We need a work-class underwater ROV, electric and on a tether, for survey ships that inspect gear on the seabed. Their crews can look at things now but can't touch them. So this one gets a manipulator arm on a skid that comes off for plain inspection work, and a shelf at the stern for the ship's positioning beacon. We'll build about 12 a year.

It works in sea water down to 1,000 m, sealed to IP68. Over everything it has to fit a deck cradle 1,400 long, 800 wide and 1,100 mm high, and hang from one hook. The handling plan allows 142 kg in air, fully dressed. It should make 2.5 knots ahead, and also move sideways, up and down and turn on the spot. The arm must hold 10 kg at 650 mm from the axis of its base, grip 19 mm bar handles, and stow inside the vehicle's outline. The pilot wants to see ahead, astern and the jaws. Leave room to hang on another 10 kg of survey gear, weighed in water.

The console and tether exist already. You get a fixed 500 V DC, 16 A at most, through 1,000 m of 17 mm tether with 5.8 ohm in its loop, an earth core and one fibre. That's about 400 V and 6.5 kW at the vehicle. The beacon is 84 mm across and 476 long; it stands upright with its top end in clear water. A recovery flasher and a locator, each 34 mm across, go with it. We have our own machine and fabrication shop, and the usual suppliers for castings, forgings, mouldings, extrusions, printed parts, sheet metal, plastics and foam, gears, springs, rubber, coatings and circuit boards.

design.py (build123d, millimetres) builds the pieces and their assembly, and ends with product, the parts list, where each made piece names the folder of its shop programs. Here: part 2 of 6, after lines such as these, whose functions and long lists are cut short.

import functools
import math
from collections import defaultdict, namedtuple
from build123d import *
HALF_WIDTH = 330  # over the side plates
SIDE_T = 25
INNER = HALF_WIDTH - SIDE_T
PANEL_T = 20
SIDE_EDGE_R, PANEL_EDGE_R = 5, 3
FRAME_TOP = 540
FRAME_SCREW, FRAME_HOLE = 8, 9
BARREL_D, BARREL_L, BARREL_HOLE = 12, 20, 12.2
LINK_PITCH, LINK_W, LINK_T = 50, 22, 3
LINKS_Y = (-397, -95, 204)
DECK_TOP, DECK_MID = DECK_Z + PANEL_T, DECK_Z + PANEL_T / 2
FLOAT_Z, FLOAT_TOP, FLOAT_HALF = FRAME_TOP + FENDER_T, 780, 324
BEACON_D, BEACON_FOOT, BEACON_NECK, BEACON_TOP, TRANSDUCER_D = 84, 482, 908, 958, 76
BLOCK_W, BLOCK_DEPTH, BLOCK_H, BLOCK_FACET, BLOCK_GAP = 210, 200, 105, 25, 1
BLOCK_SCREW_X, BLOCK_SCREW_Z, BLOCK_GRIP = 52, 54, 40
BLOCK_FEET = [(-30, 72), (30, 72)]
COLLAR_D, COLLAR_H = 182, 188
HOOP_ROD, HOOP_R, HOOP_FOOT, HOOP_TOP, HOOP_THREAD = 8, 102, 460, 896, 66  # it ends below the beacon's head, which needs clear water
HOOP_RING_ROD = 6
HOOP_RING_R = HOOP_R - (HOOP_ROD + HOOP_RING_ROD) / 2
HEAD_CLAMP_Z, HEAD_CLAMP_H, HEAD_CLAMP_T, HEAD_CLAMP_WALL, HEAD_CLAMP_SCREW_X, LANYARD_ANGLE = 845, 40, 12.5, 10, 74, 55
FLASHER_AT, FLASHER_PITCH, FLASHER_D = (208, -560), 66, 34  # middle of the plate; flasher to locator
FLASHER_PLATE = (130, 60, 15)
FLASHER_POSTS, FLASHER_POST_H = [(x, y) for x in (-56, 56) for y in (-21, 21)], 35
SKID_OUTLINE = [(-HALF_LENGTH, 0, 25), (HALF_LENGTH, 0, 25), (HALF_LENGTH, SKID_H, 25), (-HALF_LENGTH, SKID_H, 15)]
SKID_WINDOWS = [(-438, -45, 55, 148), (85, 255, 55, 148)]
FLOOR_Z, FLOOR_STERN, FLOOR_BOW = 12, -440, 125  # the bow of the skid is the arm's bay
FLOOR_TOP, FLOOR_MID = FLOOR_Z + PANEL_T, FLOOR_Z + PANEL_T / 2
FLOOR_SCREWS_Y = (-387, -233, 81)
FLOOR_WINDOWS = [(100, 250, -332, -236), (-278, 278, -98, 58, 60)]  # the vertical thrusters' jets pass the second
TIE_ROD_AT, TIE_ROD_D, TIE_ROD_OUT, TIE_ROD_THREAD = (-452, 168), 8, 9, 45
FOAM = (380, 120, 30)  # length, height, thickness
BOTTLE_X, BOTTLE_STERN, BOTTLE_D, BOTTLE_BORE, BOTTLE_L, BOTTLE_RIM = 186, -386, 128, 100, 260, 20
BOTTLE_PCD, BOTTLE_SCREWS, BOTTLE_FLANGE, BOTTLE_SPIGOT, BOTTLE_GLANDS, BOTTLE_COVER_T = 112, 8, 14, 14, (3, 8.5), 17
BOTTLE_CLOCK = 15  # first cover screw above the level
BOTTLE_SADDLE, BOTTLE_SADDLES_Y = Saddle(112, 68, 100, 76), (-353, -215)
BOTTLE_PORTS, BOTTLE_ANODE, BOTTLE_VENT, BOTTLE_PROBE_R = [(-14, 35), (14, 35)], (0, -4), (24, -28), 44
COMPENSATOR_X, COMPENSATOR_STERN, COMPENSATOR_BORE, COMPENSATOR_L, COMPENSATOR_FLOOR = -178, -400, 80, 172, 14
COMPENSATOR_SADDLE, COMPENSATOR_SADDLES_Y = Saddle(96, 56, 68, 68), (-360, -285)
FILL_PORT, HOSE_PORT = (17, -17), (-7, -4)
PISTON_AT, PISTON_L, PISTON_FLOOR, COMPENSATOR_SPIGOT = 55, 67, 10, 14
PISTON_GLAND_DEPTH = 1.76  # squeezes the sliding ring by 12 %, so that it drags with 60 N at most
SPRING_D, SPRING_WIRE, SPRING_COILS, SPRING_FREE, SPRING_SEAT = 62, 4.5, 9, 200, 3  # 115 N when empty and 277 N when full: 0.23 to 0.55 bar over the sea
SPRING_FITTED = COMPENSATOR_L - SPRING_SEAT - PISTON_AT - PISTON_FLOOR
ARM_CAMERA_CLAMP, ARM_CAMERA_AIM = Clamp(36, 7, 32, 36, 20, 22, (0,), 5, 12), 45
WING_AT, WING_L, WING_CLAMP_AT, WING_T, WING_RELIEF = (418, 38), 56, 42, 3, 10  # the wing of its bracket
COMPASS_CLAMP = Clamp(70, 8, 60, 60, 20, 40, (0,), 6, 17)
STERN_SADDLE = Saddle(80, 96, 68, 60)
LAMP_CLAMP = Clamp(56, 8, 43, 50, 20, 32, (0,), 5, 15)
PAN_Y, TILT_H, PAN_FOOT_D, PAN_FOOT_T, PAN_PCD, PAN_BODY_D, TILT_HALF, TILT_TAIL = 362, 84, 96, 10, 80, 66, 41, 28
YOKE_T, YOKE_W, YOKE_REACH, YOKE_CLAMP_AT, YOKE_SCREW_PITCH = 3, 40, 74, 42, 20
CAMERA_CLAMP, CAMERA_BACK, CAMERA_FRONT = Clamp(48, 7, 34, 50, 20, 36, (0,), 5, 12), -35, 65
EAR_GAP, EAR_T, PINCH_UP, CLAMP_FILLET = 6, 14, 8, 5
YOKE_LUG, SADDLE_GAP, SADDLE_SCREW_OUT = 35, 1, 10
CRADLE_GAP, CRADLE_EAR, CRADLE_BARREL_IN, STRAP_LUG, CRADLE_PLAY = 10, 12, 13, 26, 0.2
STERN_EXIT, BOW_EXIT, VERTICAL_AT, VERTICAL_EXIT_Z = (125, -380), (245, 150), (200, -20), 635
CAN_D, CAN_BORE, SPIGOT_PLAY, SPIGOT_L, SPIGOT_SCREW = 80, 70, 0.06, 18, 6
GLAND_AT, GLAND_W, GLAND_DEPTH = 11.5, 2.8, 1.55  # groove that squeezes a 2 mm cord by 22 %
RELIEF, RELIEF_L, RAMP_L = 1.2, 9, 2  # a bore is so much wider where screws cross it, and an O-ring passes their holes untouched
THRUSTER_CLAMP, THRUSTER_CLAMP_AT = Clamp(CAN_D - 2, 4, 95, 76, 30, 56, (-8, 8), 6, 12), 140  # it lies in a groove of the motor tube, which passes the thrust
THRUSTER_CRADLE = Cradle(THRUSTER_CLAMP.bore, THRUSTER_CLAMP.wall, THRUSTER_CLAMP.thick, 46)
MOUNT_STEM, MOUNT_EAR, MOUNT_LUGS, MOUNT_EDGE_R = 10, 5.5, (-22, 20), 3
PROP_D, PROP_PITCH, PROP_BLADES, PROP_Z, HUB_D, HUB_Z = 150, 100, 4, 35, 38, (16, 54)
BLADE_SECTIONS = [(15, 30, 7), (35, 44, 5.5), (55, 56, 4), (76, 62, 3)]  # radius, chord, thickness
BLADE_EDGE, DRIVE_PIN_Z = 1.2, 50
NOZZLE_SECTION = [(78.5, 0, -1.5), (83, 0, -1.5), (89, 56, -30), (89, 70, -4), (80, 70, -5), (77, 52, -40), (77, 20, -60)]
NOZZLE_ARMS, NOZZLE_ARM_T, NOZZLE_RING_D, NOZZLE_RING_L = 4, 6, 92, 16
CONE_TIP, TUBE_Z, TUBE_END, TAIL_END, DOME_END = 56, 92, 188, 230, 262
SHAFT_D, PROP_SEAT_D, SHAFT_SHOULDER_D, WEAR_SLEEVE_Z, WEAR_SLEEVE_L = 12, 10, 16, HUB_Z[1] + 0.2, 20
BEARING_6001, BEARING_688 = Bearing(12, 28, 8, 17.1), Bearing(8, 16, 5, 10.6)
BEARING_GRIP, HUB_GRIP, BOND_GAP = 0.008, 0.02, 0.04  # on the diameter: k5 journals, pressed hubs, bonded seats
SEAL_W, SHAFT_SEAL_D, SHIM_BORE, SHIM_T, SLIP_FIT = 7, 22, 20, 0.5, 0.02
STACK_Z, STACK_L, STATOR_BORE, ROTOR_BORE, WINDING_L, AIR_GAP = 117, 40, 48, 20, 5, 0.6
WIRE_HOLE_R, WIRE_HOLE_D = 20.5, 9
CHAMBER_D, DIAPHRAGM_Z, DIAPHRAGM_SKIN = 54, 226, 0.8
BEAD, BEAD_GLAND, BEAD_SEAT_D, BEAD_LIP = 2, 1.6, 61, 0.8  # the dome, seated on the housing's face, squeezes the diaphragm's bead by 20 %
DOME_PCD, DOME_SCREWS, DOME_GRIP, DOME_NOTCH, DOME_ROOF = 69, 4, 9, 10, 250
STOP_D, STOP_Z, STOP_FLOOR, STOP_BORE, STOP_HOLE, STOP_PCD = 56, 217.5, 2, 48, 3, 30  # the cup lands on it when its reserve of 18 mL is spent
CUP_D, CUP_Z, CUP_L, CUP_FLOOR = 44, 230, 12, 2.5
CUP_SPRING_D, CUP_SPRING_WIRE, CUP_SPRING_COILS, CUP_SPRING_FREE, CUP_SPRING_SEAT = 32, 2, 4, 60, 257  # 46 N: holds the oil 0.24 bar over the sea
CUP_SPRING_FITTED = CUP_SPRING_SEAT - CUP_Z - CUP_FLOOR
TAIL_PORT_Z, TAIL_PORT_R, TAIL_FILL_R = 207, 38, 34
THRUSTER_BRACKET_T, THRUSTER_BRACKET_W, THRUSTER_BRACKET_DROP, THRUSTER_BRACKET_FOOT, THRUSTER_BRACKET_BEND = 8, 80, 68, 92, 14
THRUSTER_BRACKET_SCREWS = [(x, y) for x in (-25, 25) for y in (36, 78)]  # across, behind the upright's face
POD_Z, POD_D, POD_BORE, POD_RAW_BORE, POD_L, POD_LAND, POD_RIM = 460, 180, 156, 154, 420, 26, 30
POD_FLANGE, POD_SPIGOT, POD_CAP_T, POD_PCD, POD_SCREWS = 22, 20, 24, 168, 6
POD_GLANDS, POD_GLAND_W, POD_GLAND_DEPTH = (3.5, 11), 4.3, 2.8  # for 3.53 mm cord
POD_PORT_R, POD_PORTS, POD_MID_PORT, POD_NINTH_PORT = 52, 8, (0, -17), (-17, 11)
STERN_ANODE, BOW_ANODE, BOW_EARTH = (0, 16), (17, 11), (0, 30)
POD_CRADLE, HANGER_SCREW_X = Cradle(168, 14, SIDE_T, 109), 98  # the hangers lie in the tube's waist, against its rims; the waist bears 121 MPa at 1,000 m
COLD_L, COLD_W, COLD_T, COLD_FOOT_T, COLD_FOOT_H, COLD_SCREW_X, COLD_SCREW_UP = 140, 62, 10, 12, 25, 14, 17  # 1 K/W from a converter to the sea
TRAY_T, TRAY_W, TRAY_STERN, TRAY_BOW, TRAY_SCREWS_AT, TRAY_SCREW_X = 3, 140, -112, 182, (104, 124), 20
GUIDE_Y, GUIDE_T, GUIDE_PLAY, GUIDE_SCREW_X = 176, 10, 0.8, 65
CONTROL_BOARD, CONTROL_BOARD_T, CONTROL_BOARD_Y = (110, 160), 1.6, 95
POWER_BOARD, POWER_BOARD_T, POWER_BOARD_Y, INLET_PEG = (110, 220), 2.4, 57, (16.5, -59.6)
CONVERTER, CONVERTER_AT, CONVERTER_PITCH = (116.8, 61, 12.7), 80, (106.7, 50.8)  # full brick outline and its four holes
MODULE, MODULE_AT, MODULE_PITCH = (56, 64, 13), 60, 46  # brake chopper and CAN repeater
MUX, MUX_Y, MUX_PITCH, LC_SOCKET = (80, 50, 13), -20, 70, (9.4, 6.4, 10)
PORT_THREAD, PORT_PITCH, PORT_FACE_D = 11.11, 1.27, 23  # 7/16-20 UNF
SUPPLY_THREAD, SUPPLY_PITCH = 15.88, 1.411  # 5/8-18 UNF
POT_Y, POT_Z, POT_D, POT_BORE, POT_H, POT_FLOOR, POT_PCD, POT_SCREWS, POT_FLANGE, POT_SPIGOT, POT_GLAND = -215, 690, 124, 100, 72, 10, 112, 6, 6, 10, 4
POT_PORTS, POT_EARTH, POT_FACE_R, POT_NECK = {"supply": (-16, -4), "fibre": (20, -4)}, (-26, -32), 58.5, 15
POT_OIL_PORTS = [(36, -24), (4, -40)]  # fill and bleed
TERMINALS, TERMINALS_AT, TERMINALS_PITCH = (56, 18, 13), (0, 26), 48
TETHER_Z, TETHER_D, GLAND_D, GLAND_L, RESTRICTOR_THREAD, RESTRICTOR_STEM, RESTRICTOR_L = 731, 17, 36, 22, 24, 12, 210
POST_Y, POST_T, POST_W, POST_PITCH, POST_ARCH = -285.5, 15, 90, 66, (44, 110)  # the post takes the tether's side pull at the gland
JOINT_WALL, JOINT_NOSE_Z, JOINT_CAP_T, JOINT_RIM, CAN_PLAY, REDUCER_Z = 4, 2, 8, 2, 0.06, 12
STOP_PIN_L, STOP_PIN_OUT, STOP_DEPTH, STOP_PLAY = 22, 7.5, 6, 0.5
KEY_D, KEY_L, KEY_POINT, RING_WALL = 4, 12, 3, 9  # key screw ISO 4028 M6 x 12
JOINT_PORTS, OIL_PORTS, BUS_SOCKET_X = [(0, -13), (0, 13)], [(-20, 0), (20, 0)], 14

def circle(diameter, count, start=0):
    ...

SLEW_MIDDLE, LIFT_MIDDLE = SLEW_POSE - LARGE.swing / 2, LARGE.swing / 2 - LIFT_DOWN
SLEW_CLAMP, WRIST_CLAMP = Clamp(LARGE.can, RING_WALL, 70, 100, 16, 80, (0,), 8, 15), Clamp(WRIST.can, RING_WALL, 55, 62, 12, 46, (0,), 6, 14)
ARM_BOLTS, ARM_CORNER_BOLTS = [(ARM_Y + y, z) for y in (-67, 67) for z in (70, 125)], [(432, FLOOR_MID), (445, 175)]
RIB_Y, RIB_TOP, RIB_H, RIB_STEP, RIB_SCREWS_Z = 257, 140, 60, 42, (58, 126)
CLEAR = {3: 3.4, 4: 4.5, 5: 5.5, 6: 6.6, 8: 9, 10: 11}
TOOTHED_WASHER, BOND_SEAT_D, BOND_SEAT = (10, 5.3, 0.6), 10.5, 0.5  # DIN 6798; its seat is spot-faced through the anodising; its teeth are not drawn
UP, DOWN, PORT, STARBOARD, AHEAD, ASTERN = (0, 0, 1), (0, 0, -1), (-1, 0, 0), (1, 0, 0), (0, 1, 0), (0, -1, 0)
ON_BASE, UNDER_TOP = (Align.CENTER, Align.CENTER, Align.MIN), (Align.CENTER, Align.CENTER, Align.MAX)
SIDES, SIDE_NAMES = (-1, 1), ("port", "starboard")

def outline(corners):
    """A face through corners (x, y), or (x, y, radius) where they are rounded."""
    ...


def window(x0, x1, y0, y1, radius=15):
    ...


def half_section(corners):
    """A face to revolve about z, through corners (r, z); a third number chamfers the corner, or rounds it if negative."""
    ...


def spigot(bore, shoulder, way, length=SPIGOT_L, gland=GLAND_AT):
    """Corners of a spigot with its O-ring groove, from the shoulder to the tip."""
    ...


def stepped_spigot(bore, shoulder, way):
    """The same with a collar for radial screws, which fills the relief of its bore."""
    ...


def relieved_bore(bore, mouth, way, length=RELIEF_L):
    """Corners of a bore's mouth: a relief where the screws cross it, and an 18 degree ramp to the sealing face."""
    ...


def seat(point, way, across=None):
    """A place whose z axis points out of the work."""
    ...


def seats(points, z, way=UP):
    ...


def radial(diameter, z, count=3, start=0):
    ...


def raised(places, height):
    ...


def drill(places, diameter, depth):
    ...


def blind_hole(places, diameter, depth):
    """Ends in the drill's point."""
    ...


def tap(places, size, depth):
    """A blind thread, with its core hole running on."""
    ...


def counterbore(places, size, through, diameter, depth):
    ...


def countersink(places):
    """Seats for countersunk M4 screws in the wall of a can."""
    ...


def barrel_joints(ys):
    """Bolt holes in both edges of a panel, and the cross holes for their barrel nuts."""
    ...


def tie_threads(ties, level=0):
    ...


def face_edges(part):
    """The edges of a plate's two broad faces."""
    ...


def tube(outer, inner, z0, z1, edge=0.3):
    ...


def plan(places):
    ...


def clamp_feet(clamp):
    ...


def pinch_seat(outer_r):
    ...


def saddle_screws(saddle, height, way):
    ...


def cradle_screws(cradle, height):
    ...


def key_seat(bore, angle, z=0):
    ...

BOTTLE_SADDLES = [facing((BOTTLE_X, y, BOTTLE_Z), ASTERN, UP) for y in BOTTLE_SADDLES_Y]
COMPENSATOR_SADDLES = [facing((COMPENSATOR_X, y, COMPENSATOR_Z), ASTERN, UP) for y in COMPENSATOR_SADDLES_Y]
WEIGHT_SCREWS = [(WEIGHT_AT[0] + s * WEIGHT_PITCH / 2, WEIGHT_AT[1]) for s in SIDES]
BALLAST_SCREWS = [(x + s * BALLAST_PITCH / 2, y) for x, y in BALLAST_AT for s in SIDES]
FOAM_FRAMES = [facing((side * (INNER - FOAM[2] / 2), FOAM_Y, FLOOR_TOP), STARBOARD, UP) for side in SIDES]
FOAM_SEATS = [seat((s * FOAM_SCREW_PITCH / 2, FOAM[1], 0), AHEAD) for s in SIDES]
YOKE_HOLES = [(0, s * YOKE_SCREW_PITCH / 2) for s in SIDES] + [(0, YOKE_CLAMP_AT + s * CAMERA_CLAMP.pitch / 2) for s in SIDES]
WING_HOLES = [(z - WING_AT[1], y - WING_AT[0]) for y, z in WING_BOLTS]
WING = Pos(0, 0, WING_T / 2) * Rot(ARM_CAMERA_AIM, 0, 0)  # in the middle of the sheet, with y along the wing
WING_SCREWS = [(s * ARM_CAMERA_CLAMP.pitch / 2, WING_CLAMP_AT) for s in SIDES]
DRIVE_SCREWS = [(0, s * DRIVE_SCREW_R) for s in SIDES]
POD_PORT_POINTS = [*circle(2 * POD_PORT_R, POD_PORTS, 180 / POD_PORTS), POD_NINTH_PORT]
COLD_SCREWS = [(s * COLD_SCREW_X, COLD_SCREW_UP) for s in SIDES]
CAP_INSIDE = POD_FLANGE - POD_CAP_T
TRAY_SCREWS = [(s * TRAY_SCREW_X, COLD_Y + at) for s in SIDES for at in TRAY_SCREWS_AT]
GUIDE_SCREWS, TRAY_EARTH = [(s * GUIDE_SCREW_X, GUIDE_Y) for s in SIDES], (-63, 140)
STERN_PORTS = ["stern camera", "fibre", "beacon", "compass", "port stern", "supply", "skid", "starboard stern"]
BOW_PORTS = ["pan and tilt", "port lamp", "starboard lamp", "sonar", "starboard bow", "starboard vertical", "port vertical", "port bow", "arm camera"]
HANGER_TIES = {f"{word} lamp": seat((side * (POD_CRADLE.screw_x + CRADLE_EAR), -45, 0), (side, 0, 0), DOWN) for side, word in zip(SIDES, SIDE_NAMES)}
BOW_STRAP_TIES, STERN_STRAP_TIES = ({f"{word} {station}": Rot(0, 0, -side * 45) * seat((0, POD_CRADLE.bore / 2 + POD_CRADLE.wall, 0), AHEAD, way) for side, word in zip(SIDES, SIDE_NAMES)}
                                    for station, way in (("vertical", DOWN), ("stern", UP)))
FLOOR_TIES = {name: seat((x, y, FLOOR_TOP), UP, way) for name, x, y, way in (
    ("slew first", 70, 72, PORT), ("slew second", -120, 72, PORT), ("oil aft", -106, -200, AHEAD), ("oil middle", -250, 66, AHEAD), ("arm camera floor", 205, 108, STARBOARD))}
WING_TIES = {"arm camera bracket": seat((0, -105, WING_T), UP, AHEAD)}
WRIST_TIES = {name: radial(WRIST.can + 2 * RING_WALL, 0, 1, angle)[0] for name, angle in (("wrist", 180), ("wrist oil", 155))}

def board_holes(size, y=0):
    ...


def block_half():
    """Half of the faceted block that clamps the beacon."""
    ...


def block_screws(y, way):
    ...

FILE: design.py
def make_beacon_block():
    with BuildPart() as block:
        add(block_half())
        tap(block_screws(BLOCK_GAP / 2, ASTERN), 8, 24)
        tap(seats(BLOCK_FEET, 0, DOWN), 8, 24)
    return block.part


def make_beacon_block_cap():
    with BuildPart() as cap:
        add(block_half())
        counterbore(block_screws(BLOCK_DEPTH / 2, AHEAD), 10, BLOCK_DEPTH / 2, 25, BLOCK_DEPTH / 2 - BLOCK_GRIP)  # M8 with a large washer
    return cap.part


def make_beacon_collar():
    bore = BEACON_D / 2 + 0.2
    with BuildPart() as collar:
        revolve(half_section([(bore, 0, 1), (COLLAR_D / 2, 0, 2), (COLLAR_D / 2, COLLAR_H, -6), (bore, COLLAR_H, 1)]), Axis.Z)
    return collar.part


def make_hoop_leg():
    with BuildPart() as leg:
        with Locations((HOOP_R, 0, HOOP_FOOT)):
            Cylinder(HOOP_ROD / 2, HOOP_TOP - HOOP_FOOT, align=ON_BASE)
        chamfer(leg.edges().filter_by(GeomType.CIRCLE), 1)
    return leg.part


def make_hoop_ring():
    with BuildPart() as ring:
        Torus(HOOP_RING_R, HOOP_RING_ROD / 2)
    return ring.part


LANYARD_SCREW, = radial(BEACON_D + 2 * HEAD_CLAMP_WALL, HEAD_CLAMP_H / 2, 1, LANYARD_ANGLE)


def make_head_clamp():
    """One of two like halves that steady the beacon's body, under its head, between two legs of the hoop."""
    with BuildPart() as half:
        with BuildSketch() as face:
            Circle(BEACON_D / 2 + HEAD_CLAMP_WALL)
            RectangleRounded(2 * (HOOP_R + 12), 2 * HEAD_CLAMP_T, 6)
            fillet([v for v in face.vertices() if abs(v.X) < BEACON_D and abs(abs(v.Y) - HEAD_CLAMP_T) < 0.01], 8)
            Circle(BEACON_D / 2, mode=Mode.SUBTRACT)
            with Locations((-HOOP_R, -0.5), (HOOP_R, -0.5)):
                Circle(HOOP_ROD / 2 + 0.6, mode=Mode.SUBTRACT)
            split(bisect_by=Plane.ZX.offset(BLOCK_GAP / 2))
        extrude(amount=HEAD_CLAMP_H)
        drill([seat((HEAD_CLAMP_SCREW_X, HEAD_CLAMP_T, HEAD_CLAMP_H / 2), AHEAD)], CLEAR[6], HEAD_CLAMP_T)
        drill([seat((-HEAD_CLAMP_SCREW_X, HEAD_CLAMP_T, HEAD_CLAMP_H / 2), AHEAD)], 6, HEAD_CLAMP_T)  # M6
        drill([LANYARD_SCREW], 6, HEAD_CLAMP_WALL + 1)  # M6
    return half.part


FLASHER_PINCH = seat((0, -FLASHER_PLATE[1] / 2, FLASHER_PLATE[2] / 2), ASTERN)


def make_flasher_plate():
    length, width, thick = FLASHER_PLATE
    with BuildPart() as plate:
        with BuildSketch():
            RectangleRounded(length, width, 9)
        extrude(amount=thick)
        drill(seats([(s * FLASHER_PITCH / 2, 0) for s in SIDES], thick), FLASHER_D, thick)
        Box(FLASHER_PITCH, EAR_GAP, thick, align=ON_BASE, mode=Mode.SUBTRACT)  # one screw across this slit pinches both bores
        drill(seats(FLASHER_POSTS, thick), CLEAR[5], thick)
        drill([FLASHER_PINCH], 6, width)  # M6
        drill([FLASHER_PINCH], CLEAR[6], width / 2)
    return plate.part


def make_flasher_post():
    return tube(9, CLEAR[5], 0, FLASHER_POST_H)


# ======== Skid

def make_skid_side():
    bolts = [(y, FLOOR_MID) for y in (*FLOOR_SCREWS_Y, RIB_Y)] + [(y, DECK_MID - LINK_PITCH) for y in LINKS_Y] + [TIE_ROD_AT] + WEIGHT_SCREWS + ARM_BOLTS + ARM_CORNER_BOLTS
    with BuildPart() as side:
        extrude(outline(SKID_OUTLINE), SIDE_T)
        for sizes in SKID_WINDOWS:
            extrude(window(*sizes), SIDE_T, mode=Mode.SUBTRACT)
        fillet(face_edges(side), SIDE_EDGE_R)
        drill(seats(bolts, SIDE_T), FRAME_HOLE, SIDE_T)
    return side.part


def make_skid_floor():
    feet = [place * foot for places, saddle in ((BOTTLE_SADDLES, BOTTLE_SADDLE), (COMPENSATOR_SADDLES, COMPENSATOR_SADDLE))
            for place in places for foot in saddle_screws(saddle, 0, ASTERN)]
    with BuildPart() as floor:
        extrude(window(-INNER, INNER, FLOOR_STERN, FLOOR_BOW, 4), PANEL_T)
        for sizes in FLOOR_WINDOWS:
            extrude(window(*sizes), PANEL_T, mode=Mode.SUBTRACT)
        fillet(face_edges(floor), PANEL_EDGE_R)
        barrel_joints(FLOOR_SCREWS_Y)
        drill(seats(plan(feet), PANEL_T), CLEAR[6], PANEL_T)
        drill(seats(plan([frame * place for frame in FOAM_FRAMES for place in FOAM_SEATS]) + BALLAST_SCREWS, PANEL_T), 8, PANEL_T)  # M8
        tie_threads(FLOOR_TIES, FLOOR_Z)
    return floor.part


def make_tie_rod():
    with BuildPart() as rod:
        Cylinder(TIE_ROD_D / 2, 2 * (HALF_WIDTH + TIE_ROD_OUT))
        chamfer(rod.edges().filter_by(GeomType.CIRCLE), 0.5)
    return rod.part


def make_skid_foam():
    length, height, thick = FOAM
    with BuildPart() as block:
        extrude(window(-length / 2, length / 2, 0, height, 5), thick / 2, both=True)
        drill(FOAM_SEATS, CLEAR[8], height)
    return block.part


def saddle_block(saddle):
    with BuildPart() as block:
        extrude(outline([(-saddle.left, -saddle.reach), (saddle.right, -saddle.reach), (saddle.right, 0, 3), (-saddle.left, 0, 6)]), PANEL_T / 2, both=True)
        Cylinder(saddle.bore / 2, PANEL_T, mode=Mode.SUBTRACT)
        tap(saddle_screws(saddle, 0, AHEAD) + saddle_screws(saddle, -saddle.reach, ASTERN), 6, 17)
    return block.part


def saddle_yoke(saddle):
    half, top = saddle.bore / 2 + 2 * SADDLE_SCREW_OUT - 1, SADDLE_GAP + YOKE_LUG
    with BuildPart() as yoke:
        with BuildSketch() as face:
            Circle(saddle.bore / 2 + 8)
            RectangleRounded(2 * half, 2 * top, 3)
            fillet([v for v in face.vertices() if abs(v.Y - top) < 0.01 and abs(v.X) < saddle.bore / 2], 7)
            Circle(saddle.bore / 2, mode=Mode.SUBTRACT)
            split(bisect_by=Plane.ZX.offset(SADDLE_GAP))
        extrude(amount=PANEL_T / 2, both=True)
        drill(saddle_screws(saddle, top, AHEAD), CLEAR[6], top)
    return yoke.part


def make_bottle_saddle():
    return saddle_block(BOTTLE_SADDLE)


def make_bottle_yoke():
    return saddle_yoke(BOTTLE_SADDLE)


def make_compensator_saddle():
    return saddle_block(COMPENSATOR_SADDLE)


def make_compensator_yoke():
    return saddle_yoke(COMPENSATOR_SADDLE)


def make_stern_camera_saddle():
    return saddle_block(STERN_SADDLE)


def make_stern_camera_yoke():
    return saddle_yoke(STERN_SADDLE)


def make_bottle_tube():
    rim, waist, bore = BOTTLE_D / 2, BOTTLE_SADDLE.bore / 2, BOTTLE_BORE / 2
    with BuildPart() as body:
        revolve(half_section([(bore, 0, 1), (rim, 0, 1), (rim, BOTTLE_RIM), (waist, BOTTLE_RIM), (waist, BOTTLE_L - BOTTLE_RIM), (rim, BOTTLE_L - BOTTLE_RIM),
                              (rim, BOTTLE_L, 1), (bore, BOTTLE_L, 1)]), Axis.Z)
        tap(seats(circle(BOTTLE_PCD, BOTTLE_SCREWS, -BOTTLE_CLOCK), 0, DOWN) + seats(circle(BOTTLE_PCD, BOTTLE_SCREWS, BOTTLE_CLOCK), BOTTLE_L), 5, 13)
    return body.part


def bottle_end(inside):
    plug, root = (BOTTLE_BORE - SPIGOT_PLAY) / 2, BOTTLE_BORE / 2 - GLAND_DEPTH
    grooves = [corner for at in BOTTLE_GLANDS for corner in ((plug, -at), (root, -at), (root, -at - GLAND_W), (plug, -at - GLAND_W))]
    with BuildPart() as end:
        revolve(half_section([(0, BOTTLE_FLANGE), (BOTTLE_D / 2, BOTTLE_FLANGE, 1.5), (BOTTLE_D / 2, 0, 0.5), (plug, 0), *grooves, (plug, -BOTTLE_SPIGOT, 0.8), *inside]), Axis.Z)
        counterbore(seats(circle(BOTTLE_PCD, BOTTLE_SCREWS, BOTTLE_CLOCK), BOTTLE_FLANGE), 5, BOTTLE_FLANGE, BOND_SEAT_D, BOND_SEAT)
    return end.part


def make_bottle_cover():
    room, floor = BOTTLE_BORE / 2 - 7, BOTTLE_FLANGE - BOTTLE_COVER_T
    return bottle_end([(room, -BOTTLE_SPIGOT, 0.5), (room, floor), (0, floor)])


def make_bottle_head():
    with BuildPart() as head:
        add(bottle_end([(0, -BOTTLE_SPIGOT)]))
        drill(seats([*BOTTLE_PORTS, BOTTLE_VENT], BOTTLE_FLANGE), PORT_THREAD, BOTTLE_FLANGE + BOTTLE_SPIGOT)
        tap(seats([BOTTLE_ANODE], BOTTLE_FLANGE), 6, 10)
        tap(seats(COLD_SCREWS, -BOTTLE_SPIGOT, DOWN), 5, 11)
    return head.part


def folded(path, thick, width, inside_radius):
    """A strip of that width along x, folded along a line through its middle in the y-z plane."""
    with BuildPart() as strip:
        with BuildLine(Plane.YZ) as line:
            FilletPolyline(*path, radius=inside_radius + thick / 2)
        start, onward = (Vector(0, *point) for point in path[:2])
        with BuildSketch(Plane(start, x_dir=STARBOARD, z_dir=onward - start)):
            Rectangle(width, thick)
        sweep(path=line.wire())
    return strip.part


def make_compensator_body():
    outer, bore = COMPENSATOR_SADDLE.bore / 2, COMPENSATOR_BORE / 2
    with BuildPart() as body:
        revolve(half_section([(0, 0), (outer, 0, 3), (outer, COMPENSATOR_L, 0.5), *relieved_bore(COMPENSATOR_BORE, COMPENSATOR_L, -1),
                              (bore, COMPENSATOR_FLOOR), (0, COMPENSATOR_FLOOR)]), Axis.Z)
        drill(seats([FILL_PORT, HOSE_PORT], 0, DOWN), PORT_THREAD, COMPENSATOR_FLOOR)
        drill(radial(2 * outer, COMPENSATOR_L - SPIGOT_SCREW, start=90), CLEAR[4], outer - bore + 1)
    return body.part


def make_compensator_piston():
    outer, root, pocket = COMPENSATOR_BORE / 2 - 0.1, COMPENSATOR_BORE / 2 - PISTON_GLAND_DEPTH, SPRING_D / 2 + 1
    with BuildPart() as piston:
        revolve(half_section([(0, 0), (outer, 0, 1), (outer, GLAND_AT), (root, GLAND_AT), (root, GLAND_AT + GLAND_W), (outer, GLAND_AT + GLAND_W), (outer, PISTON_L, 1),
                              (pocket, PISTON_L, 1), (pocket, PISTON_FLOOR), (0, PISTON_FLOOR)]), Axis.Z)
    return piston.part


def make_compensator_cap():
    outer, plug, pocket, vent = COMPENSATOR_SADDLE.bore / 2, COMPENSATOR_BORE / 2 - 0.05, SPRING_D / 2 + 0.5, 10
    collar = plug + RELIEF / 2
    with BuildPart() as cap:
        revolve(half_section([(vent, 8, 1), (outer, 8, 2), (outer, 0, 0.5), (collar, 0), (collar, -RELIEF_L), (plug, -RELIEF_L), (plug, -COMPENSATOR_SPIGOT, 1),
                              (pocket, -COMPENSATOR_SPIGOT, 1), (pocket, -SPRING_SEAT), (vent, -SPRING_SEAT)]), Axis.Z)
        drill(radial(2 * collar, -SPIGOT_SCREW, start=90), 4, collar - pocket + 1)  # M4
    return cap.part


def coil_spring(diameter, wire, length):
    with BuildPart() as spring:
        Cylinder(diameter / 2, length, align=ON_BASE)
        Cylinder(diameter / 2 - wire, length, align=ON_BASE, mode=Mode.SUBTRACT)
    return spring.part


def make_compensator_spring():
    return coil_spring(SPRING_D, SPRING_WIRE, SPRING_FITTED)


# ======== Clamps

def slit_ring(body, bore, outer_r, thick):
    """A ring on that body, slit between two ears at +y that an M6 screw draws together."""
    ears, top = EAR_GAP + 2 * EAR_T, outer_r + 2 * PINCH_UP
    with BuildPart() as ring:
        with BuildSketch() as face:
            add(body)
            Circle(outer_r)
            with Locations((0, top / 2)):
                RectangleRounded(ears, top, 2)
            fillet([v for v in face.vertices() if abs(math.hypot(v.X, v.Y) - outer_r) < 0.01 and abs(v.Y) > 1], CLAMP_FILLET)
            Circle(bore / 2, mode=Mode.SUBTRACT)
            Rectangle(EAR_GAP, top, align=(Align.CENTER, Align.MIN), mode=Mode.SUBTRACT)
        extrude(amount=thick / 2, both=True)
        drill([pinch_seat(outer_r)], 6, ears)  # M6
        drill([pinch_seat(outer_r)], CLEAR[6], ears / 2)
    return ring.part


def footed_clamp(clamp, turn=0):
    """The foot lies opposite the ears, or is turned from there."""
    foot = outline([(-clamp.foot / 2, -clamp.reach, 2), (clamp.foot / 2, -clamp.reach, 2), (clamp.foot / 2, 0), (-clamp.foot / 2, 0)])
    with BuildPart() as body:
        add(slit_ring(Rot(0, 0, turn) * foot, clamp.bore, clamp.bore / 2 + clamp.wall, clamp.thick))
        tap([Rot(0, 0, turn) * place for place in clamp_feet(clamp)], clamp.screw, clamp.depth)
    return body.part


def cradle_block(cradle, reach):
    """The fixed half of a split clamp. Barrel nuts take the strap's two M8 screws."""
    half, outer = cradle.screw_x + CRADLE_EAR, cradle.bore / 2 + cradle.wall
    with BuildPart() as block:
        with BuildSketch() as face:
            add(outline([(half, -reach, 3), (half, -CRADLE_GAP, 2), (-half, -CRADLE_GAP, 2), (-half, -reach, 3)]))
            Circle(outer)
            split(bisect_by=Plane.XZ.offset(CRADLE_GAP))
            fillet([v for v in face.vertices() if abs(math.hypot(v.X, v.Y) - outer) < 0.01 and abs(v.Y + reach) < 0.01], CLAMP_FILLET)
            Circle(cradle.bore / 2, mode=Mode.SUBTRACT)
        extrude(amount=cradle.thick / 2, both=True)
        blind_hole(cradle_screws(cradle, -CRADLE_GAP), FRAME_HOLE, CRADLE_BARREL_IN + 11)
        drill(seats(plan(cradle_screws(cradle, -CRADLE_GAP - CRADLE_BARREL_IN)), cradle.thick / 2), BARREL_HOLE, cradle.thick)
    return block.part


def cradle_strap(cradle):
    """Its legs end just short of the cradle, so that the screws squeeze the tube."""
    with BuildPart() as strap:
        with BuildSketch() as face:
            Circle(cradle.bore / 2 + cradle.wall)
            RectangleRounded(2 * (cradle.screw_x + CRADLE_EAR), 2 * STRAP_LUG, 2)
            fillet([v for v in face.vertices() if abs(v.Y - STRAP_LUG) < 0.01 and abs(v.X) < cradle.screw_x], CLAMP_FILLET)
            Circle(cradle.bore / 2, mode=Mode.SUBTRACT)
            Rectangle(cradle.bore, CRADLE_GAP, align=(Align.CENTER, Align.MAX), mode=Mode.SUBTRACT)
            split(bisect_by=Plane.ZX.offset(SADDLE_GAP - CRADLE_GAP))
        extrude(amount=cradle.thick / 2, both=True)
        drill(cradle_screws(cradle, STRAP_LUG), FRAME_HOLE, STRAP_LUG + CRADLE_GAP)
    return strap.part


def mount_face():
    """A thruster's clamp and strap as the water meets them: a thin ring on a stem, whose foot lies outside the jet."""
    outer, lug, foot, sole = THRUSTER_CLAMP.bore / 2 + THRUSTER_CLAMP.wall, THRUSTER_CRADLE.screw_x + MOUNT_EAR, THRUSTER_CLAMP.foot / 2, -THRUSTER_CLAMP.reach
    instep, (under, top) = sole + THRUSTER_CLAMP.depth, MOUNT_LUGS
    half = [(foot, sole), (foot, instep, 4), (MOUNT_STEM / 2, instep, 10), (MOUNT_STEM / 2, under), (lug, under), (lug, top)]
    with BuildSketch() as face:
        add(outline(half + [(-x, *rest) for x, *rest in half[::-1]]))
        Circle(outer)
        fillet([v for v in face.vertices() if abs(math.hypot(v.X, v.Y) - outer) < 0.01], CLAMP_FILLET)
    return face.sketch


def thruster_mount():
    with BuildPart() as mount:
        extrude(mount_face(), THRUSTER_CLAMP.thick / 2, both=True)
        fillet(face_edges(mount), MOUNT_EDGE_R)
        Hole(THRUSTER_CLAMP.bore / 2)
    return mount.part


def make_thruster_clamp():
    with BuildPart() as clamp:
        add(thruster_mount())
        split(bisect_by=Plane.XZ.offset(CRADLE_GAP))
        drill(cradle_screws(THRUSTER_CRADLE, -CRADLE_GAP), 6, -CRADLE_GAP - MOUNT_LUGS[0])  # M6
        drill(clamp_feet(THRUSTER_CLAMP), THRUSTER_CLAMP.screw, THRUSTER_CLAMP.depth)  # M6
    return clamp.part

def make_thruster_strap():
    """Its legs end just short of the clamp, so that the screws squeeze the tube."""
    with BuildPart() as strap:
        add(thruster_mount())
        Box(THRUSTER_CLAMP.bore, CRADLE_GAP, THRUSTER_CLAMP.thick, align=(Align.CENTER, Align.MAX, Align.CENTER), mode=Mode.SUBTRACT)
        split(bisect_by=Plane.ZX.offset(SADDLE_GAP - CRADLE_GAP))
        drill(cradle_screws(THRUSTER_CRADLE, MOUNT_LUGS[1]), CLEAR[6], MOUNT_LUGS[1] + CRADLE_GAP)
    return strap.part


def make_compass_clamp():
    return footed_clamp(COMPASS_CLAMP)


def make_lamp_clamp():
    return footed_clamp(LAMP_CLAMP)


def make_camera_clamp():
    return footed_clamp(CAMERA_CLAMP)


def make_arm_camera_clamp():
    return footed_clamp(ARM_CAMERA_CLAMP)


SLEW_KEY = key_seat(SLEW_CLAMP.bore, 270 - SLEW_MIDDLE, SPIGOT_SCREW - SLEW_CLAMP.thick / 2)
WRIST_KEY = key_seat(WRIST_CLAMP.bore, 0)


def make_slew_clamp():
    with BuildPart() as clamp:
        add(footed_clamp(SLEW_CLAMP, 90))
        drill(SLEW_KEY, 6, RING_WALL + 1)  # M6
    return clamp.part


def make_wrist_clamp():
    with BuildPart() as clamp:
        add(footed_clamp(WRIST_CLAMP))
        drill(WRIST_KEY, 6, RING_WALL + 1)  # M6
        drill(WRIST_TIES.values(), 4, RING_WALL + 1)  # M4
    return clamp.part


def make_pod_hanger():
    """Its shoulders, at -y, bear on the fender deck's underside."""
    deck = POD_Z - FRAME_TOP
    with BuildPart() as hanger:
        add(cradle_block(POD_CRADLE, -deck))
        tap([seat((s * HANGER_SCREW_X, deck, 0), ASTERN) for s in SIDES], 8, 28)
        tie_threads(HANGER_TIES)
    return hanger.part


def make_pod_strap():
    with BuildPart() as strap:
        add(cradle_strap(POD_CRADLE))
        drill(BOW_STRAP_TIES.values(), 4, POD_CRADLE.wall + 1)  # M4
    return strap.part


def make_thruster_bracket():
    """Its foot lies under z = 0; the upright's face is y = 0."""
    t = THRUSTER_BRACKET_T
    middle = VERTICAL_EXIT_Z - THRUSTER_CLAMP_AT - FRAME_TOP
    with BuildPart() as bracket:
        add(folded([(-THRUSTER_BRACKET_FOOT, -t / 2), (-t / 2, -t / 2), (-t / 2, -THRUSTER_BRACKET_DROP)], t, THRUSTER_BRACKET_W, THRUSTER_BRACKET_BEND))
        drill(seats([(x, -y) for x, y in THRUSTER_BRACKET_SCREWS], 0), CLEAR[8], t)
        drill([seat((s * THRUSTER_CLAMP.pitch / 2, 0, middle + z), AHEAD) for s in SIDES for z in THRUSTER_CLAMP.rows], CLEAR[6], t)
    return bracket.part


def make_bracket_gusset():
    """Its corner, at the origin, is cut off to clear the bracket's bend."""
    t, corner = THRUSTER_BRACKET_T, THRUSTER_BRACKET_BEND + 1
    reach, drop = THRUSTER_BRACKET_FOOT - t - 4, THRUSTER_BRACKET_DROP - t - 4
    with BuildPart() as gusset:
        extrude(outline([(corner, 0), (reach, 0), (reach, t), (t, drop), (0, drop), (0, corner)]), t / 2, both=True)
    return gusset.part


def make_camera_yoke():
    """A U that lies along y from the tilt axis, which is z."""
    leg, bridge = TILT_HALF + YOKE_T / 2, YOKE_REACH + YOKE_T / 2
    with BuildPart() as yoke:
        add(folded([(-YOKE_SCREW_PITCH, -leg), (bridge, -leg), (bridge, leg), (-YOKE_SCREW_PITCH, leg)], YOKE_T, YOKE_W, inside_radius=YOKE_T))
        drill(seats(YOKE_HOLES, TILT_HALF + YOKE_T), CLEAR[5], 2 * (TILT_HALF + YOKE_T))
    return yoke.part


def wing_root():
    """The flat part of the arm camera's bracket."""
    half, ((up, aft), (_, bow)), rim = ARM_CAMERA_CLAMP.foot / 2, WING_HOLES, LINK_W / 2
    return outline([(-half, aft - rim, 6), (up + rim, aft - rim, 8), (up + rim, bow + rim, 8), (up - rim, bow + rim, 8), (up - rim, -WING_RELIEF), (-half, -WING_RELIEF)])


def make_arm_camera_bracket():
    """It lies on the skid's side with x up and y to the bow; its wing is folded inboard."""
    tip = (WING * Pos(0, WING_L, 0)).position
    with BuildPart() as bracket:
        extrude(wing_root(), WING_T)
        add(folded([(-WING_RELIEF, WING_T / 2), (0, WING_T / 2), (tip.Y, tip.Z)], WING_T, ARM_CAMERA_CLAMP.foot, inside_radius=WING_T))
        drill(seats(WING_HOLES, WING_T), CLEAR[8], WING_T)
        drill([WING * place for place in seats(WING_SCREWS, WING_T / 2)], CLEAR[5], WING_T)
        drill(WING_TIES.values(), 4, WING_T)  # M4
    return bracket.part


# ======== Thruster

def nose_screws(diameter):
    return radial(diameter, TUBE_Z + SPIGOT_SCREW, NOZZLE_ARMS, 45)


def bond_screws(diameter):
    """Under the nozzle's ring; they earth the cone to the tube."""
    return radial(diameter, TUBE_Z + SPIGOT_SCREW, 2)


def dome_screws(z):
    return seats(circle(DOME_PCD, DOME_SCREWS, 45), z)


def diaphragm_seat(face):
    """Corners of the seats for diaphragm stop and bead, from the oil's chamber out to the face that the dome stands on."""
    ledge, floor = face - TAIL_END + STOP_Z, face - TAIL_END + DIAPHRAGM_Z
    return [(CHAMBER_D / 2, ledge), (STOP_D / 2, ledge), (STOP_D / 2, floor, 0.3), (BEAD_SEAT_D / 2, floor), (BEAD_SEAT_D / 2, face, 0.5), (CAN_D / 2, face, 0.4)]


def make_nozzle():
    ring_end = TUBE_Z + NOZZLE_RING_L
    arm = Plane.XZ * outline([(82, 62), (87.5, 62), (87.5, 74), (NOZZLE_RING_D / 2 - 2, ring_end - 1), (NOZZLE_RING_D / 2 - 2, TUBE_Z + 1), (79, 66)])
    with BuildPart() as nozzle:
        revolve(half_section(NOZZLE_SECTION), Axis.Z)
        revolve(half_section([(CAN_D / 2 + 0.15, TUBE_Z), (NOZZLE_RING_D / 2, TUBE_Z, 0.8), (NOZZLE_RING_D / 2, ring_end, 0.8), (CAN_D / 2 + 0.15, ring_end, 0.8)]), Axis.Z)
        for k in range(NOZZLE_ARMS):
            extrude(Rot(0, 0, 360 * k / NOZZLE_ARMS) * arm, NOZZLE_ARM_T / 2, both=True)
        drill(nose_screws(NOZZLE_RING_D), CLEAR[4], 8)
    return nozzle.part


def make_propeller():
    with BuildPart() as blade:
        for radius, chord, thick in BLADE_SECTIONS:
            with BuildSketch(Plane((radius, 0, PROP_Z), x_dir=(0, 2 * math.pi * radius, PROP_PITCH), z_dir=STARBOARD)):
                with BuildLine():  # a lens, so that it thrusts alike both ways
                    for s in SIDES:
                        ThreePointArc((-s * chord / 2, s * BLADE_EDGE / 2), (0, s * thick / 2), (s * chord / 2, s * BLADE_EDGE / 2))
                        Line((s * chord / 2, s * BLADE_EDGE / 2), (s * chord / 2, -s * BLADE_EDGE / 2))
                make_face()
        loft()
        Cylinder(PROP_D / 2, 2 * PROP_Z, rotation=(0, 0, 180), align=ON_BASE, mode=Mode.INTERSECT)
    with BuildPart() as propeller:
        bore = PROP_SEAT_D / 2 + 0.1
        revolve(half_section([(bore, HUB_Z[0]), (HUB_D / 2, HUB_Z[0], 1), (HUB_D / 2, HUB_Z[1], 0.5), (bore, HUB_Z[1])]), Axis.Z)
        with PolarLocations(0, PROP_BLADES, 45):
            add(blade.part)
        with Locations((0, 0, DRIVE_PIN_Z - 1.5)):  # slot for the drive pin
            Box(25, 3.2, 10, align=ON_BASE, mode=Mode.SUBTRACT)
    return propeller.part


def make_spinner():
    with BuildPart() as spinner:
        revolve(half_section([(CLEAR[5] / 2, HUB_Z[0]), (HUB_D / 2 - 1, HUB_Z[0], 0.5), (HUB_D / 2 - 1, 8, -14), (8, -4, -3), (4.75, -4), (4.75, 6), (CLEAR[5] / 2, 6)]), Axis.Z)
    return spinner.part


def make_thruster_shaft():
    prop, journal, shoulder, rotor = PROP_SEAT_D / 2, (SHAFT_D + BEARING_GRIP) / 2, SHAFT_SHOULDER_D / 2, (ROTOR_BORE - BOND_GAP) / 2
    front, rear = TUBE_Z + 2 * BEARING_6001.width, TUBE_END - SPIGOT_L
    stop, rotor_end, sleeve_end = STACK_Z - 2, STACK_Z + STACK_L + 3, WEAR_SLEEVE_Z + WEAR_SLEEVE_L
    with BuildPart() as shaft:
        revolve(half_section([(0, HUB_Z[0]), (prop, HUB_Z[0], 0.5), (prop, sleeve_end), (journal, sleeve_end, 0.3), (journal, front), (shoulder, front), (shoulder, stop - 3),
                              (rotor + 2, stop - 3), (rotor + 2, stop), (rotor, stop), (rotor, rotor_end, 0.5), (shoulder, rotor_end), (shoulder, rear), (journal, rear),
                              (journal, rear + BEARING_6001.width, 0.5), (0, rear + BEARING_6001.width)]), Axis.Z)
        tap([seat((0, 0, HUB_Z[0]), DOWN)], 5, 12)
        drill([seat((prop, 0, DRIVE_PIN_Z), STARBOARD)], 3, PROP_SEAT_D)  # 3 H7
    return shaft.part


def make_output_cone():
    """Its bearing seat is H7: the outer rings slide in to the shoulder, and the bearings keep their clearance in a cold sea."""
    bearing, seal, seals_end = BEARING_6001.outside / 2, SHAFT_SEAL_D / 2, CONE_TIP + 2 * SEAL_W + 1
    with BuildPart() as cone:
        revolve(half_section([(seal, CONE_TIP, 0.5), (HUB_D / 2 + 1, CONE_TIP), (CAN_D / 2, TUBE_Z - 6, -12), (CAN_D / 2, TUBE_Z), *stepped_spigot(CAN_BORE, TUBE_Z, 1),
                              (bearing, TUBE_Z + SPIGOT_L, 0.5), (bearing, TUBE_Z), (seal - 1, TUBE_Z), (seal - 1, seals_end), (seal, seals_end)]), Axis.Z)
        tap(nose_screws(CAN_BORE + RELIEF), 4, 11.5)
        tap(bond_screws(CAN_BORE + RELIEF), 4, 9.5)
    return cone.part


def make_motor_tube():
    rim, bore, ledge, waist = CAN_D / 2, CAN_BORE / 2, CAN_BORE / 2 - 1.5, THRUSTER_CLAMP.bore / 2
    near, far = (THRUSTER_CLAMP_AT + s * (THRUSTER_CLAMP.thick / 2 + CRADLE_PLAY) for s in SIDES)
    with BuildPart() as can:
        revolve(half_section([*relieved_bore(CAN_BORE, TUBE_Z, 1)[::-1], (rim, TUBE_Z, 0.4), (rim, near), (waist, near), (waist, far), (rim, far), (rim, TUBE_END, 0.4),
                              *relieved_bore(CAN_BORE, TUBE_END, -1), (bore, STACK_Z), (ledge, STACK_Z), (ledge, STACK_Z - 5), (bore, STACK_Z - 5)]), Axis.Z)
        drill(nose_screws(CAN_D), CLEAR[4], 6)
        countersink(radial(CAN_D, TUBE_END - SPIGOT_SCREW, start=60) + bond_screws(CAN_D))  # cut after anodising, so that the screws earth the tube
    return can.part


TAIL_PORT = seat((TAIL_PORT_R, 0, TAIL_PORT_Z), STARBOARD, UP)
TAIL_OIL_PORTS = [seat((-TAIL_FILL_R, 0, TAIL_PORT_Z), PORT, UP), seat((0, TAIL_FILL_R, TAIL_PORT_Z), AHEAD, UP)]  # fill and bleed
TAIL_EARTH = seats([(-WIRE_HOLE_R, 0)], TUBE_END + 2)


def make_tail_housing():
    web, bearing = TUBE_END - SPIGOT_L, (BEARING_6001.outside + SLIP_FIT) / 2
    floor = web + BEARING_6001.width + SHIM_T  # shims set the shaft's end play
    with BuildPart() as tail:
        revolve(half_section([(0, TUBE_END + 2), (CHAMBER_D / 2, TUBE_END + 2), *diaphragm_seat(TAIL_END),
                              (CAN_D / 2, TUBE_END, 0.4), *stepped_spigot(CAN_BORE, TUBE_END, -1), (bearing, web, 0.5), (bearing, floor),
                              (SHIM_BORE / 2, floor), (SHIM_BORE / 2, floor + 1), (0, floor + 1)]), Axis.Z)
        tap(radial(CAN_BORE + RELIEF, TUBE_END - SPIGOT_SCREW, start=60), 4, 9.5)
        tap(dome_screws(TAIL_END), 4, 8.5)
        drill(seats([(WIRE_HOLE_R, 0)], TUBE_END + 2), WIRE_HOLE_D, SPIGOT_L + 2)  # phase leads and oil
        tap(seats(DRIVE_SCREWS, TUBE_END + 2) + TAIL_EARTH, 3, 7)
        drill(raised([TAIL_PORT], 3), PORT_FACE_D, 3)
        drill([TAIL_PORT], PORT_THREAD, 14)
        drill(raised(TAIL_OIL_PORTS, 7), 18, 7)
        drill(TAIL_OIL_PORTS, 6, 9)  # M6
    return tail.part


def dome_notches():
    """For the heads of the dome's screws."""
    with BuildSketch() as notches:
        with PolarLocations(DOME_PCD / 2 + DOME_NOTCH / 2, DOME_SCREWS, 45):
            SlotCenterToCenter(DOME_NOTCH, DOME_NOTCH)
    return notches.sketch


def make_thruster_dome():
    """Its pilot shuts the gland of the diaphragm's bead, and a lip keeps the bead in."""
    lip, gland = DIAPHRAGM_Z + DIAPHRAGM_SKIN, DIAPHRAGM_Z + BEAD_GLAND
    pilot, room, pocket, vent = BEAD_SEAT_D / 2 - 0.05, CHAMBER_D / 2, CUP_SPRING_D / 2 + 0.5, 3.5
    with BuildPart() as dome:
        revolve(half_section([(room, lip), (room + BEAD_LIP, lip), (room + BEAD_LIP, gland), (pilot, gland, 0.3), (pilot, TAIL_END), (CAN_D / 2, TAIL_END),
                              (CAN_D / 2, DOME_END, -20), (vent, DOME_END, 0.5), (vent, CUP_SPRING_SEAT), (pocket, CUP_SPRING_SEAT), (pocket, DOME_ROOF, 0.5), (room, DOME_ROOF)]), Axis.Z)
        extrude(at_z(TAIL_END + DOME_GRIP) * dome_notches(), DOME_END - TAIL_END, mode=Mode.SUBTRACT)
        drill(dome_screws(TAIL_END + DOME_GRIP), CLEAR[4], DOME_GRIP)
    return dome.part


def make_diaphragm_stop():
    """A pierced dish that keeps the diaphragm off the wires."""
    rim, floor = STOP_D / 2 - 0.1, STOP_Z + STOP_FLOOR
    with BuildPart() as stop:
        revolve(half_section([(0, STOP_Z), (rim, STOP_Z, 0.3), (rim, DIAPHRAGM_Z), (STOP_BORE / 2, DIAPHRAGM_Z, 1), (STOP_BORE / 2, floor), (0, floor)]), Axis.Z)
        drill(seats(circle(STOP_PCD, 6), floor), STOP_HOLE, STOP_FLOOR)
    return stop.part


def make_diaphragm_cup():
    rim, room = CUP_D / 2, CUP_SPRING_D / 2 + 0.5
    with BuildPart() as cup:
        revolve(half_section([(0, 0), (rim, 0, -1.5), (rim, CUP_L, 0.5), (room, CUP_L, 0.5), (room, CUP_FLOOR), (0, CUP_FLOOR)]), Axis.Z)
    return cup.part


def make_diaphragm_spring():
    return coil_spring(CUP_SPRING_D, CUP_SPRING_WIRE, CUP_SPRING_FITTED)


# ======== Pod and tether pot

def make_pod_tube():
    end, bore, raw = POD_L / 2, POD_BORE / 2, POD_RAW_BORE / 2
    half = [(POD_CRADLE.bore / 2, end - POD_RIM), (POD_D / 2, end - POD_RIM), (POD_D / 2, end, 0.5),
            (bore + 0.8, end), (bore, end - 3), (bore, end - POD_LAND), (raw, end - POD_LAND - 1)]  # 15 degree lead-in
    with BuildPart() as body:
        revolve(half_section(half + [(r, -z, *edge) for r, z, *edge in half[::-1]]), Axis.Z)
        tap(seats(circle(POD_PCD, POD_SCREWS), end) + seats(circle(POD_PCD, POD_SCREWS), -end, DOWN), 5, 15)
    return body.part


def pod_cap(ports, anode, inner_screws):
    plug, root = POD_BORE / 2 - 0.03, POD_BORE / 2 - POD_GLAND_DEPTH  # 156 f7
    grooves = [corner for at in POD_GLANDS for corner in ((plug, -at), (root, -at), (root, -at - POD_GLAND_W), (plug, -at - POD_GLAND_W))]
    with BuildPart() as cap:
        revolve(half_section([(0, POD_FLANGE), (POD_D / 2, POD_FLANGE, 0.5), (POD_D / 2, 0, 0.5), (plug, 0), *grooves, (plug, -POD_SPIGOT, 1),
                              (POD_BORE / 2 - 12, -POD_SPIGOT, 1), (POD_BORE / 2 - 12, CAP_INSIDE), (0, CAP_INSIDE)]), Axis.Z)
        counterbore(seats(circle(POD_PCD, POD_SCREWS), POD_FLANGE), 5, POD_FLANGE, BOND_SEAT_D, BOND_SEAT)
        drill(seats(circle(POD_PCD, 3, 90), POD_FLANGE), 6, POD_FLANGE)  # M6: three screws jack the cap off the tube
        for port, place in zip(["middle", *ports], seats([POD_MID_PORT, *POD_PORT_POINTS], POD_FLANGE)):
            drill([place], SUPPLY_THREAD if port in POT_PORTS else PORT_THREAD, POD_CAP_T)
        tap(seats([anode], POD_FLANGE), 6, 10)
        tap(seats(inner_screws, CAP_INSIDE, DOWN), 5, 11)
    return cap.part


def make_pod_cap():
    return pod_cap(STERN_PORTS, STERN_ANODE, COLD_SCREWS)


def make_pod_bow_cap():
    return pod_cap(BOW_PORTS, BOW_ANODE, [BOW_EARTH])


COLD_FOOT_SCREWS = [seat((COLD_FOOT_T, y, x), STARBOARD) for x, y in COLD_SCREWS]
COLD_EARTH = seat((COLD_FOOT_T / 2, COLD_FOOT_H, 0), AHEAD, STARBOARD)
CONVERTER_SEAT, MODULE_SEAT = seat((CONVERTER_AT, -TRAY_T / 2 - COLD_T, 0), ASTERN, STARBOARD), seat((MODULE_AT, -TRAY_T / 2, 0), AHEAD, UP)


def brick_screws(place, pitch, height=0):
    """Two on the middle line; or, for a pair of pitches, four in the corners."""
    along, rows = (pitch[0], [s * pitch[1] / 2 for s in SIDES]) if isinstance(pitch, tuple) else (pitch, [0])
    return [place * Pos(s * along / 2, y, height) for s in SIDES for y in rows]


def make_cold_plate():
    """Its foot, at x = 0, is bedded in heat paste on a wetted cap; y is up."""
    top, under = -TRAY_T / 2, -TRAY_T / 2 - COLD_T
    with BuildPart() as plate:
        extrude(outline([(0, under), (COLD_L, under), (COLD_L, top), (COLD_FOOT_T, top, 9), (COLD_FOOT_T, COLD_FOOT_H), (0, COLD_FOOT_H)]), COLD_W / 2, both=True)
        drill(COLD_FOOT_SCREWS, CLEAR[5], COLD_FOOT_T)
        tap([COLD_EARTH], 4, 9)
        drill(brick_screws(CONVERTER_SEAT, CONVERTER_PITCH) + brick_screws(MODULE_SEAT, MODULE_PITCH), 3, COLD_T)  # M3
        drill([seat((at, top, s * TRAY_SCREW_X), AHEAD) for at in TRAY_SCREWS_AT for s in SIDES], 4, COLD_T)  # M4
    return plate.part


def make_pod_tray():
    """It ends 8 short of the bow cap's spigot, so that the sea can shorten the pod without loading it."""
    threads = board_holes(CONTROL_BOARD, CONTROL_BOARD_Y) + board_holes(POWER_BOARD, POWER_BOARD_Y) + [(s * MUX_PITCH / 2, MUX_Y) for s in SIDES]
    with BuildPart() as tray:
        extrude(window(-TRAY_W / 2, TRAY_W / 2, TRAY_STERN, TRAY_BOW, 4), TRAY_T / 2, both=True)
        drill(seats(threads, TRAY_T / 2), 3, TRAY_T)  # M3
        drill(seats([TRAY_EARTH], TRAY_T / 2), 4, TRAY_T)  # M4
        drill(seats(TRAY_SCREWS + GUIDE_SCREWS, TRAY_T / 2), CLEAR[4], TRAY_T)
    return tray.part


def make_tray_guide():
    """A half ring under the tray's free end, which slides in the pod's bore."""
    with BuildPart() as guide:
        with BuildSketch():
            Circle((POD_RAW_BORE - GUIDE_PLAY) / 2)
            with Locations((0, -10)):
                Circle(59, mode=Mode.SUBTRACT)
            split(bisect_by=Plane.XZ.offset(TRAY_T / 2))
        extrude(amount=GUIDE_T / 2, both=True)
        tap([seat((x, -TRAY_T / 2, 0), AHEAD) for x, _ in GUIDE_SCREWS], 4, 11)
    return guide.part


def bare_board(size, thick):
    with BuildPart() as board:
        Box(*size, thick, align=ON_BASE)
        drill(seats(board_holes(size), thick), 3.2, thick)
    return board.part


def make_control_board():
    return bare_board(CONTROL_BOARD, CONTROL_BOARD_T)


def make_power_board():
    with BuildPart() as board:
        add(bare_board(POWER_BOARD, POWER_BOARD_T))
        drill(seats([INLET_PEG], POWER_BOARD_T), 1.8, POWER_BOARD_T)  # keys the supply's socket
    return board.part


GLAND_PORT, ANCHOR_PORT = (seat((0, s * POT_FACE_R, TETHER_Z - POT_Z), (0, s, 0), STARBOARD) for s in SIDES)
POT_DOME = Pos(0, 0, POT_NECK - TAIL_END)  # the cap carries the same stop, diaphragm, spring and dome as a thruster


def make_tether_pot():
    """A shallow, oil-filled junction box that stands upright; all its terminals lie open under the cap."""
    with BuildPart() as pot:
        revolve(half_section([(0, 0), (POT_D / 2, 0, 6), (POT_D / 2, POT_H, 0.5), (POT_BORE / 2, POT_H, 1), (POT_BORE / 2, POT_FLOOR), (0, POT_FLOOR)]), Axis.Z)
        for port, face, size in ((GLAND_PORT, GLAND_D + 2, RESTRICTOR_THREAD), (ANCHOR_PORT, PORT_FACE_D, 10)):  # M24 x 1.5 and M10
            drill(raised([port], 4), face, 4)
            drill([port], size, 12)
        drill(seats(POT_PORTS.values(), POT_FLOOR), SUPPLY_THREAD, POT_FLOOR)
        drill(seats(POT_OIL_PORTS, POT_FLOOR), 6, POT_FLOOR)  # M6
        tap(brick_screws(Pos(*TERMINALS_AT, POT_FLOOR), TERMINALS_PITCH) + seats([POT_EARTH], POT_FLOOR), 3, 6.8)
        tap(seats(circle(POT_PCD, POT_SCREWS), POT_H), 5, 12)
    return pot.part


def make_tether_pot_cap():
    room = POT_BORE / 2 - 5
    with BuildPart() as cap:
        revolve(half_section([*diaphragm_seat(POT_NECK), (CAN_D / 2, POT_FLANGE), (POT_D / 2, POT_FLANGE, 0.5), (POT_D / 2, 0, 0.5),
                              *spigot(POT_BORE, 0, -1, POT_SPIGOT, POT_GLAND), (room, -POT_SPIGOT, 0.5), (room, 0), (CHAMBER_D / 2, 0)]), Axis.Z)
        counterbore(seats(circle(POT_PCD, POT_SCREWS), POT_FLANGE), 5, POT_FLANGE, BOND_SEAT_D, BOND_SEAT)
        tap(dome_screws(POT_NECK), 4, 8.5)
    return cap.part


def make_tether_post():
    """The pot's two leads pass through its arch."""
    half, foot, arch, top = POST_W / 2, FLOAT_Z - TETHER_Z, POST_ARCH[0] / 2, GLAND_D / 2 + 12
    side = [(arch, foot + POST_ARCH[1], 15), (arch, foot), (half, foot), (half - 6, foot + POST_ARCH[1], 30), (top - 4, top, 18)]
    with BuildPart() as post:
        extrude(outline(side + [(-x, *rest) for x, *rest in side[::-1]]), POST_T / 2, both=True)
        drill(seats([(0, 0)], POST_T / 2), GLAND_D + 0.6, POST_T)
        tap([seat((s * POST_PITCH / 2, foot, 0), ASTERN) for s in SIDES], 8, 20)
    return post.part


# ======== Arm

def can_screws(size, diameter):
    """Those of the nose carry the joint's torque; those of the cap only hold it in."""
    return radial(diameter, size.tube_z + SPIGOT_SCREW, 4, 45), radial(diameter, size.tube_end - SPIGOT_SCREW)


def stop_groove(size):
    """The output plate's stop pin runs in it, and meets its ends at the ends of the swing."""
    half = size.swing / 2 - math.degrees(STOP_PLAY / size.stop_r)
    with BuildSketch() as groove:
        with BuildLine(mode=Mode.PRIVATE) as middle:
            CenterArc((0, 0), size.stop_r, -half, 2 * half)
        SlotArc(middle.wire(), size.stop_d + 2 * STOP_PLAY)
    return groove.sketch


def joint_nose(size):
    """Its rim stands proud of the can, as a shoulder for the ring that holds the joint."""
    face, rim, seal, way, pilot = size.stop_r + size.stop_d / 2 + 4, size.can / 2 + JOINT_RIM, size.seal / 2, size.output / 2 + 1, size.reducer.pilot / 2
    seal_end, floor = JOINT_NOSE_Z + SEAL_W + 0.5, REDUCER_Z - 0.5
    with BuildPart() as nose:
        revolve(half_section([(seal, JOINT_NOSE_Z, 0.5), (face, JOINT_NOSE_Z, 1), (face, size.tube_z - 7), (rim, size.tube_z - 3), (rim, size.tube_z),
                              *stepped_spigot(size.bore, size.tube_z, 1), (pilot, size.flange_z, 0.5), (pilot, floor), (way, floor), (way, seal_end), (seal, seal_end)]), Axis.Z)
        extrude(stop_groove(size), JOINT_NOSE_Z + STOP_DEPTH, dir=UP, mode=Mode.SUBTRACT)
        tap(can_screws(size, size.bore + RELIEF)[0], 4, 8)
        tap(seats(size.bolt_holes, size.flange_z), size.reducer.bolt, 13.5)
    return nose.part


def joint_tube(size):
    rim = (size.can - CAN_PLAY) / 2
    with BuildPart() as can:
        revolve(half_section([*relieved_bore(size.bore, size.tube_z, 1)[::-1], (rim, size.tube_z, 0.4), (rim, size.tube_end, 0.4), *relieved_bore(size.bore, size.tube_end, -1)]), Axis.Z)
        for row in can_screws(size, size.can):
            countersink(row)
        drill(radial(size.can, size.tube_z + SPIGOT_SCREW, 1, size.key_angle), KEY_D + 0.1, 6)  # for the key screw's point, outside the O-ring
    return can.part


def joint_cap(size):
    rim, room = (size.can - CAN_PLAY) / 2, size.bore / 2 - 11.5
    with BuildPart() as cap:
        revolve(half_section([(0, size.length), (rim, size.length, 3), (rim, size.tube_end), *stepped_spigot(size.bore, size.tube_end, -1),
                              (room, size.tube_end - SPIGOT_L, 1), (room, size.tube_end), (0, size.tube_end)]), Axis.Z)
        tap(can_screws(size, size.bore + RELIEF)[1], 4, 8)
        drill(seats(JOINT_PORTS, size.length), PORT_THREAD, JOINT_CAP_T)
        drill(seats(OIL_PORTS, size.length), 6, JOINT_CAP_T)  # M6
    return cap.part


def wire_port(size):
    return radial(size.sleeve, size.wire_z, 1)
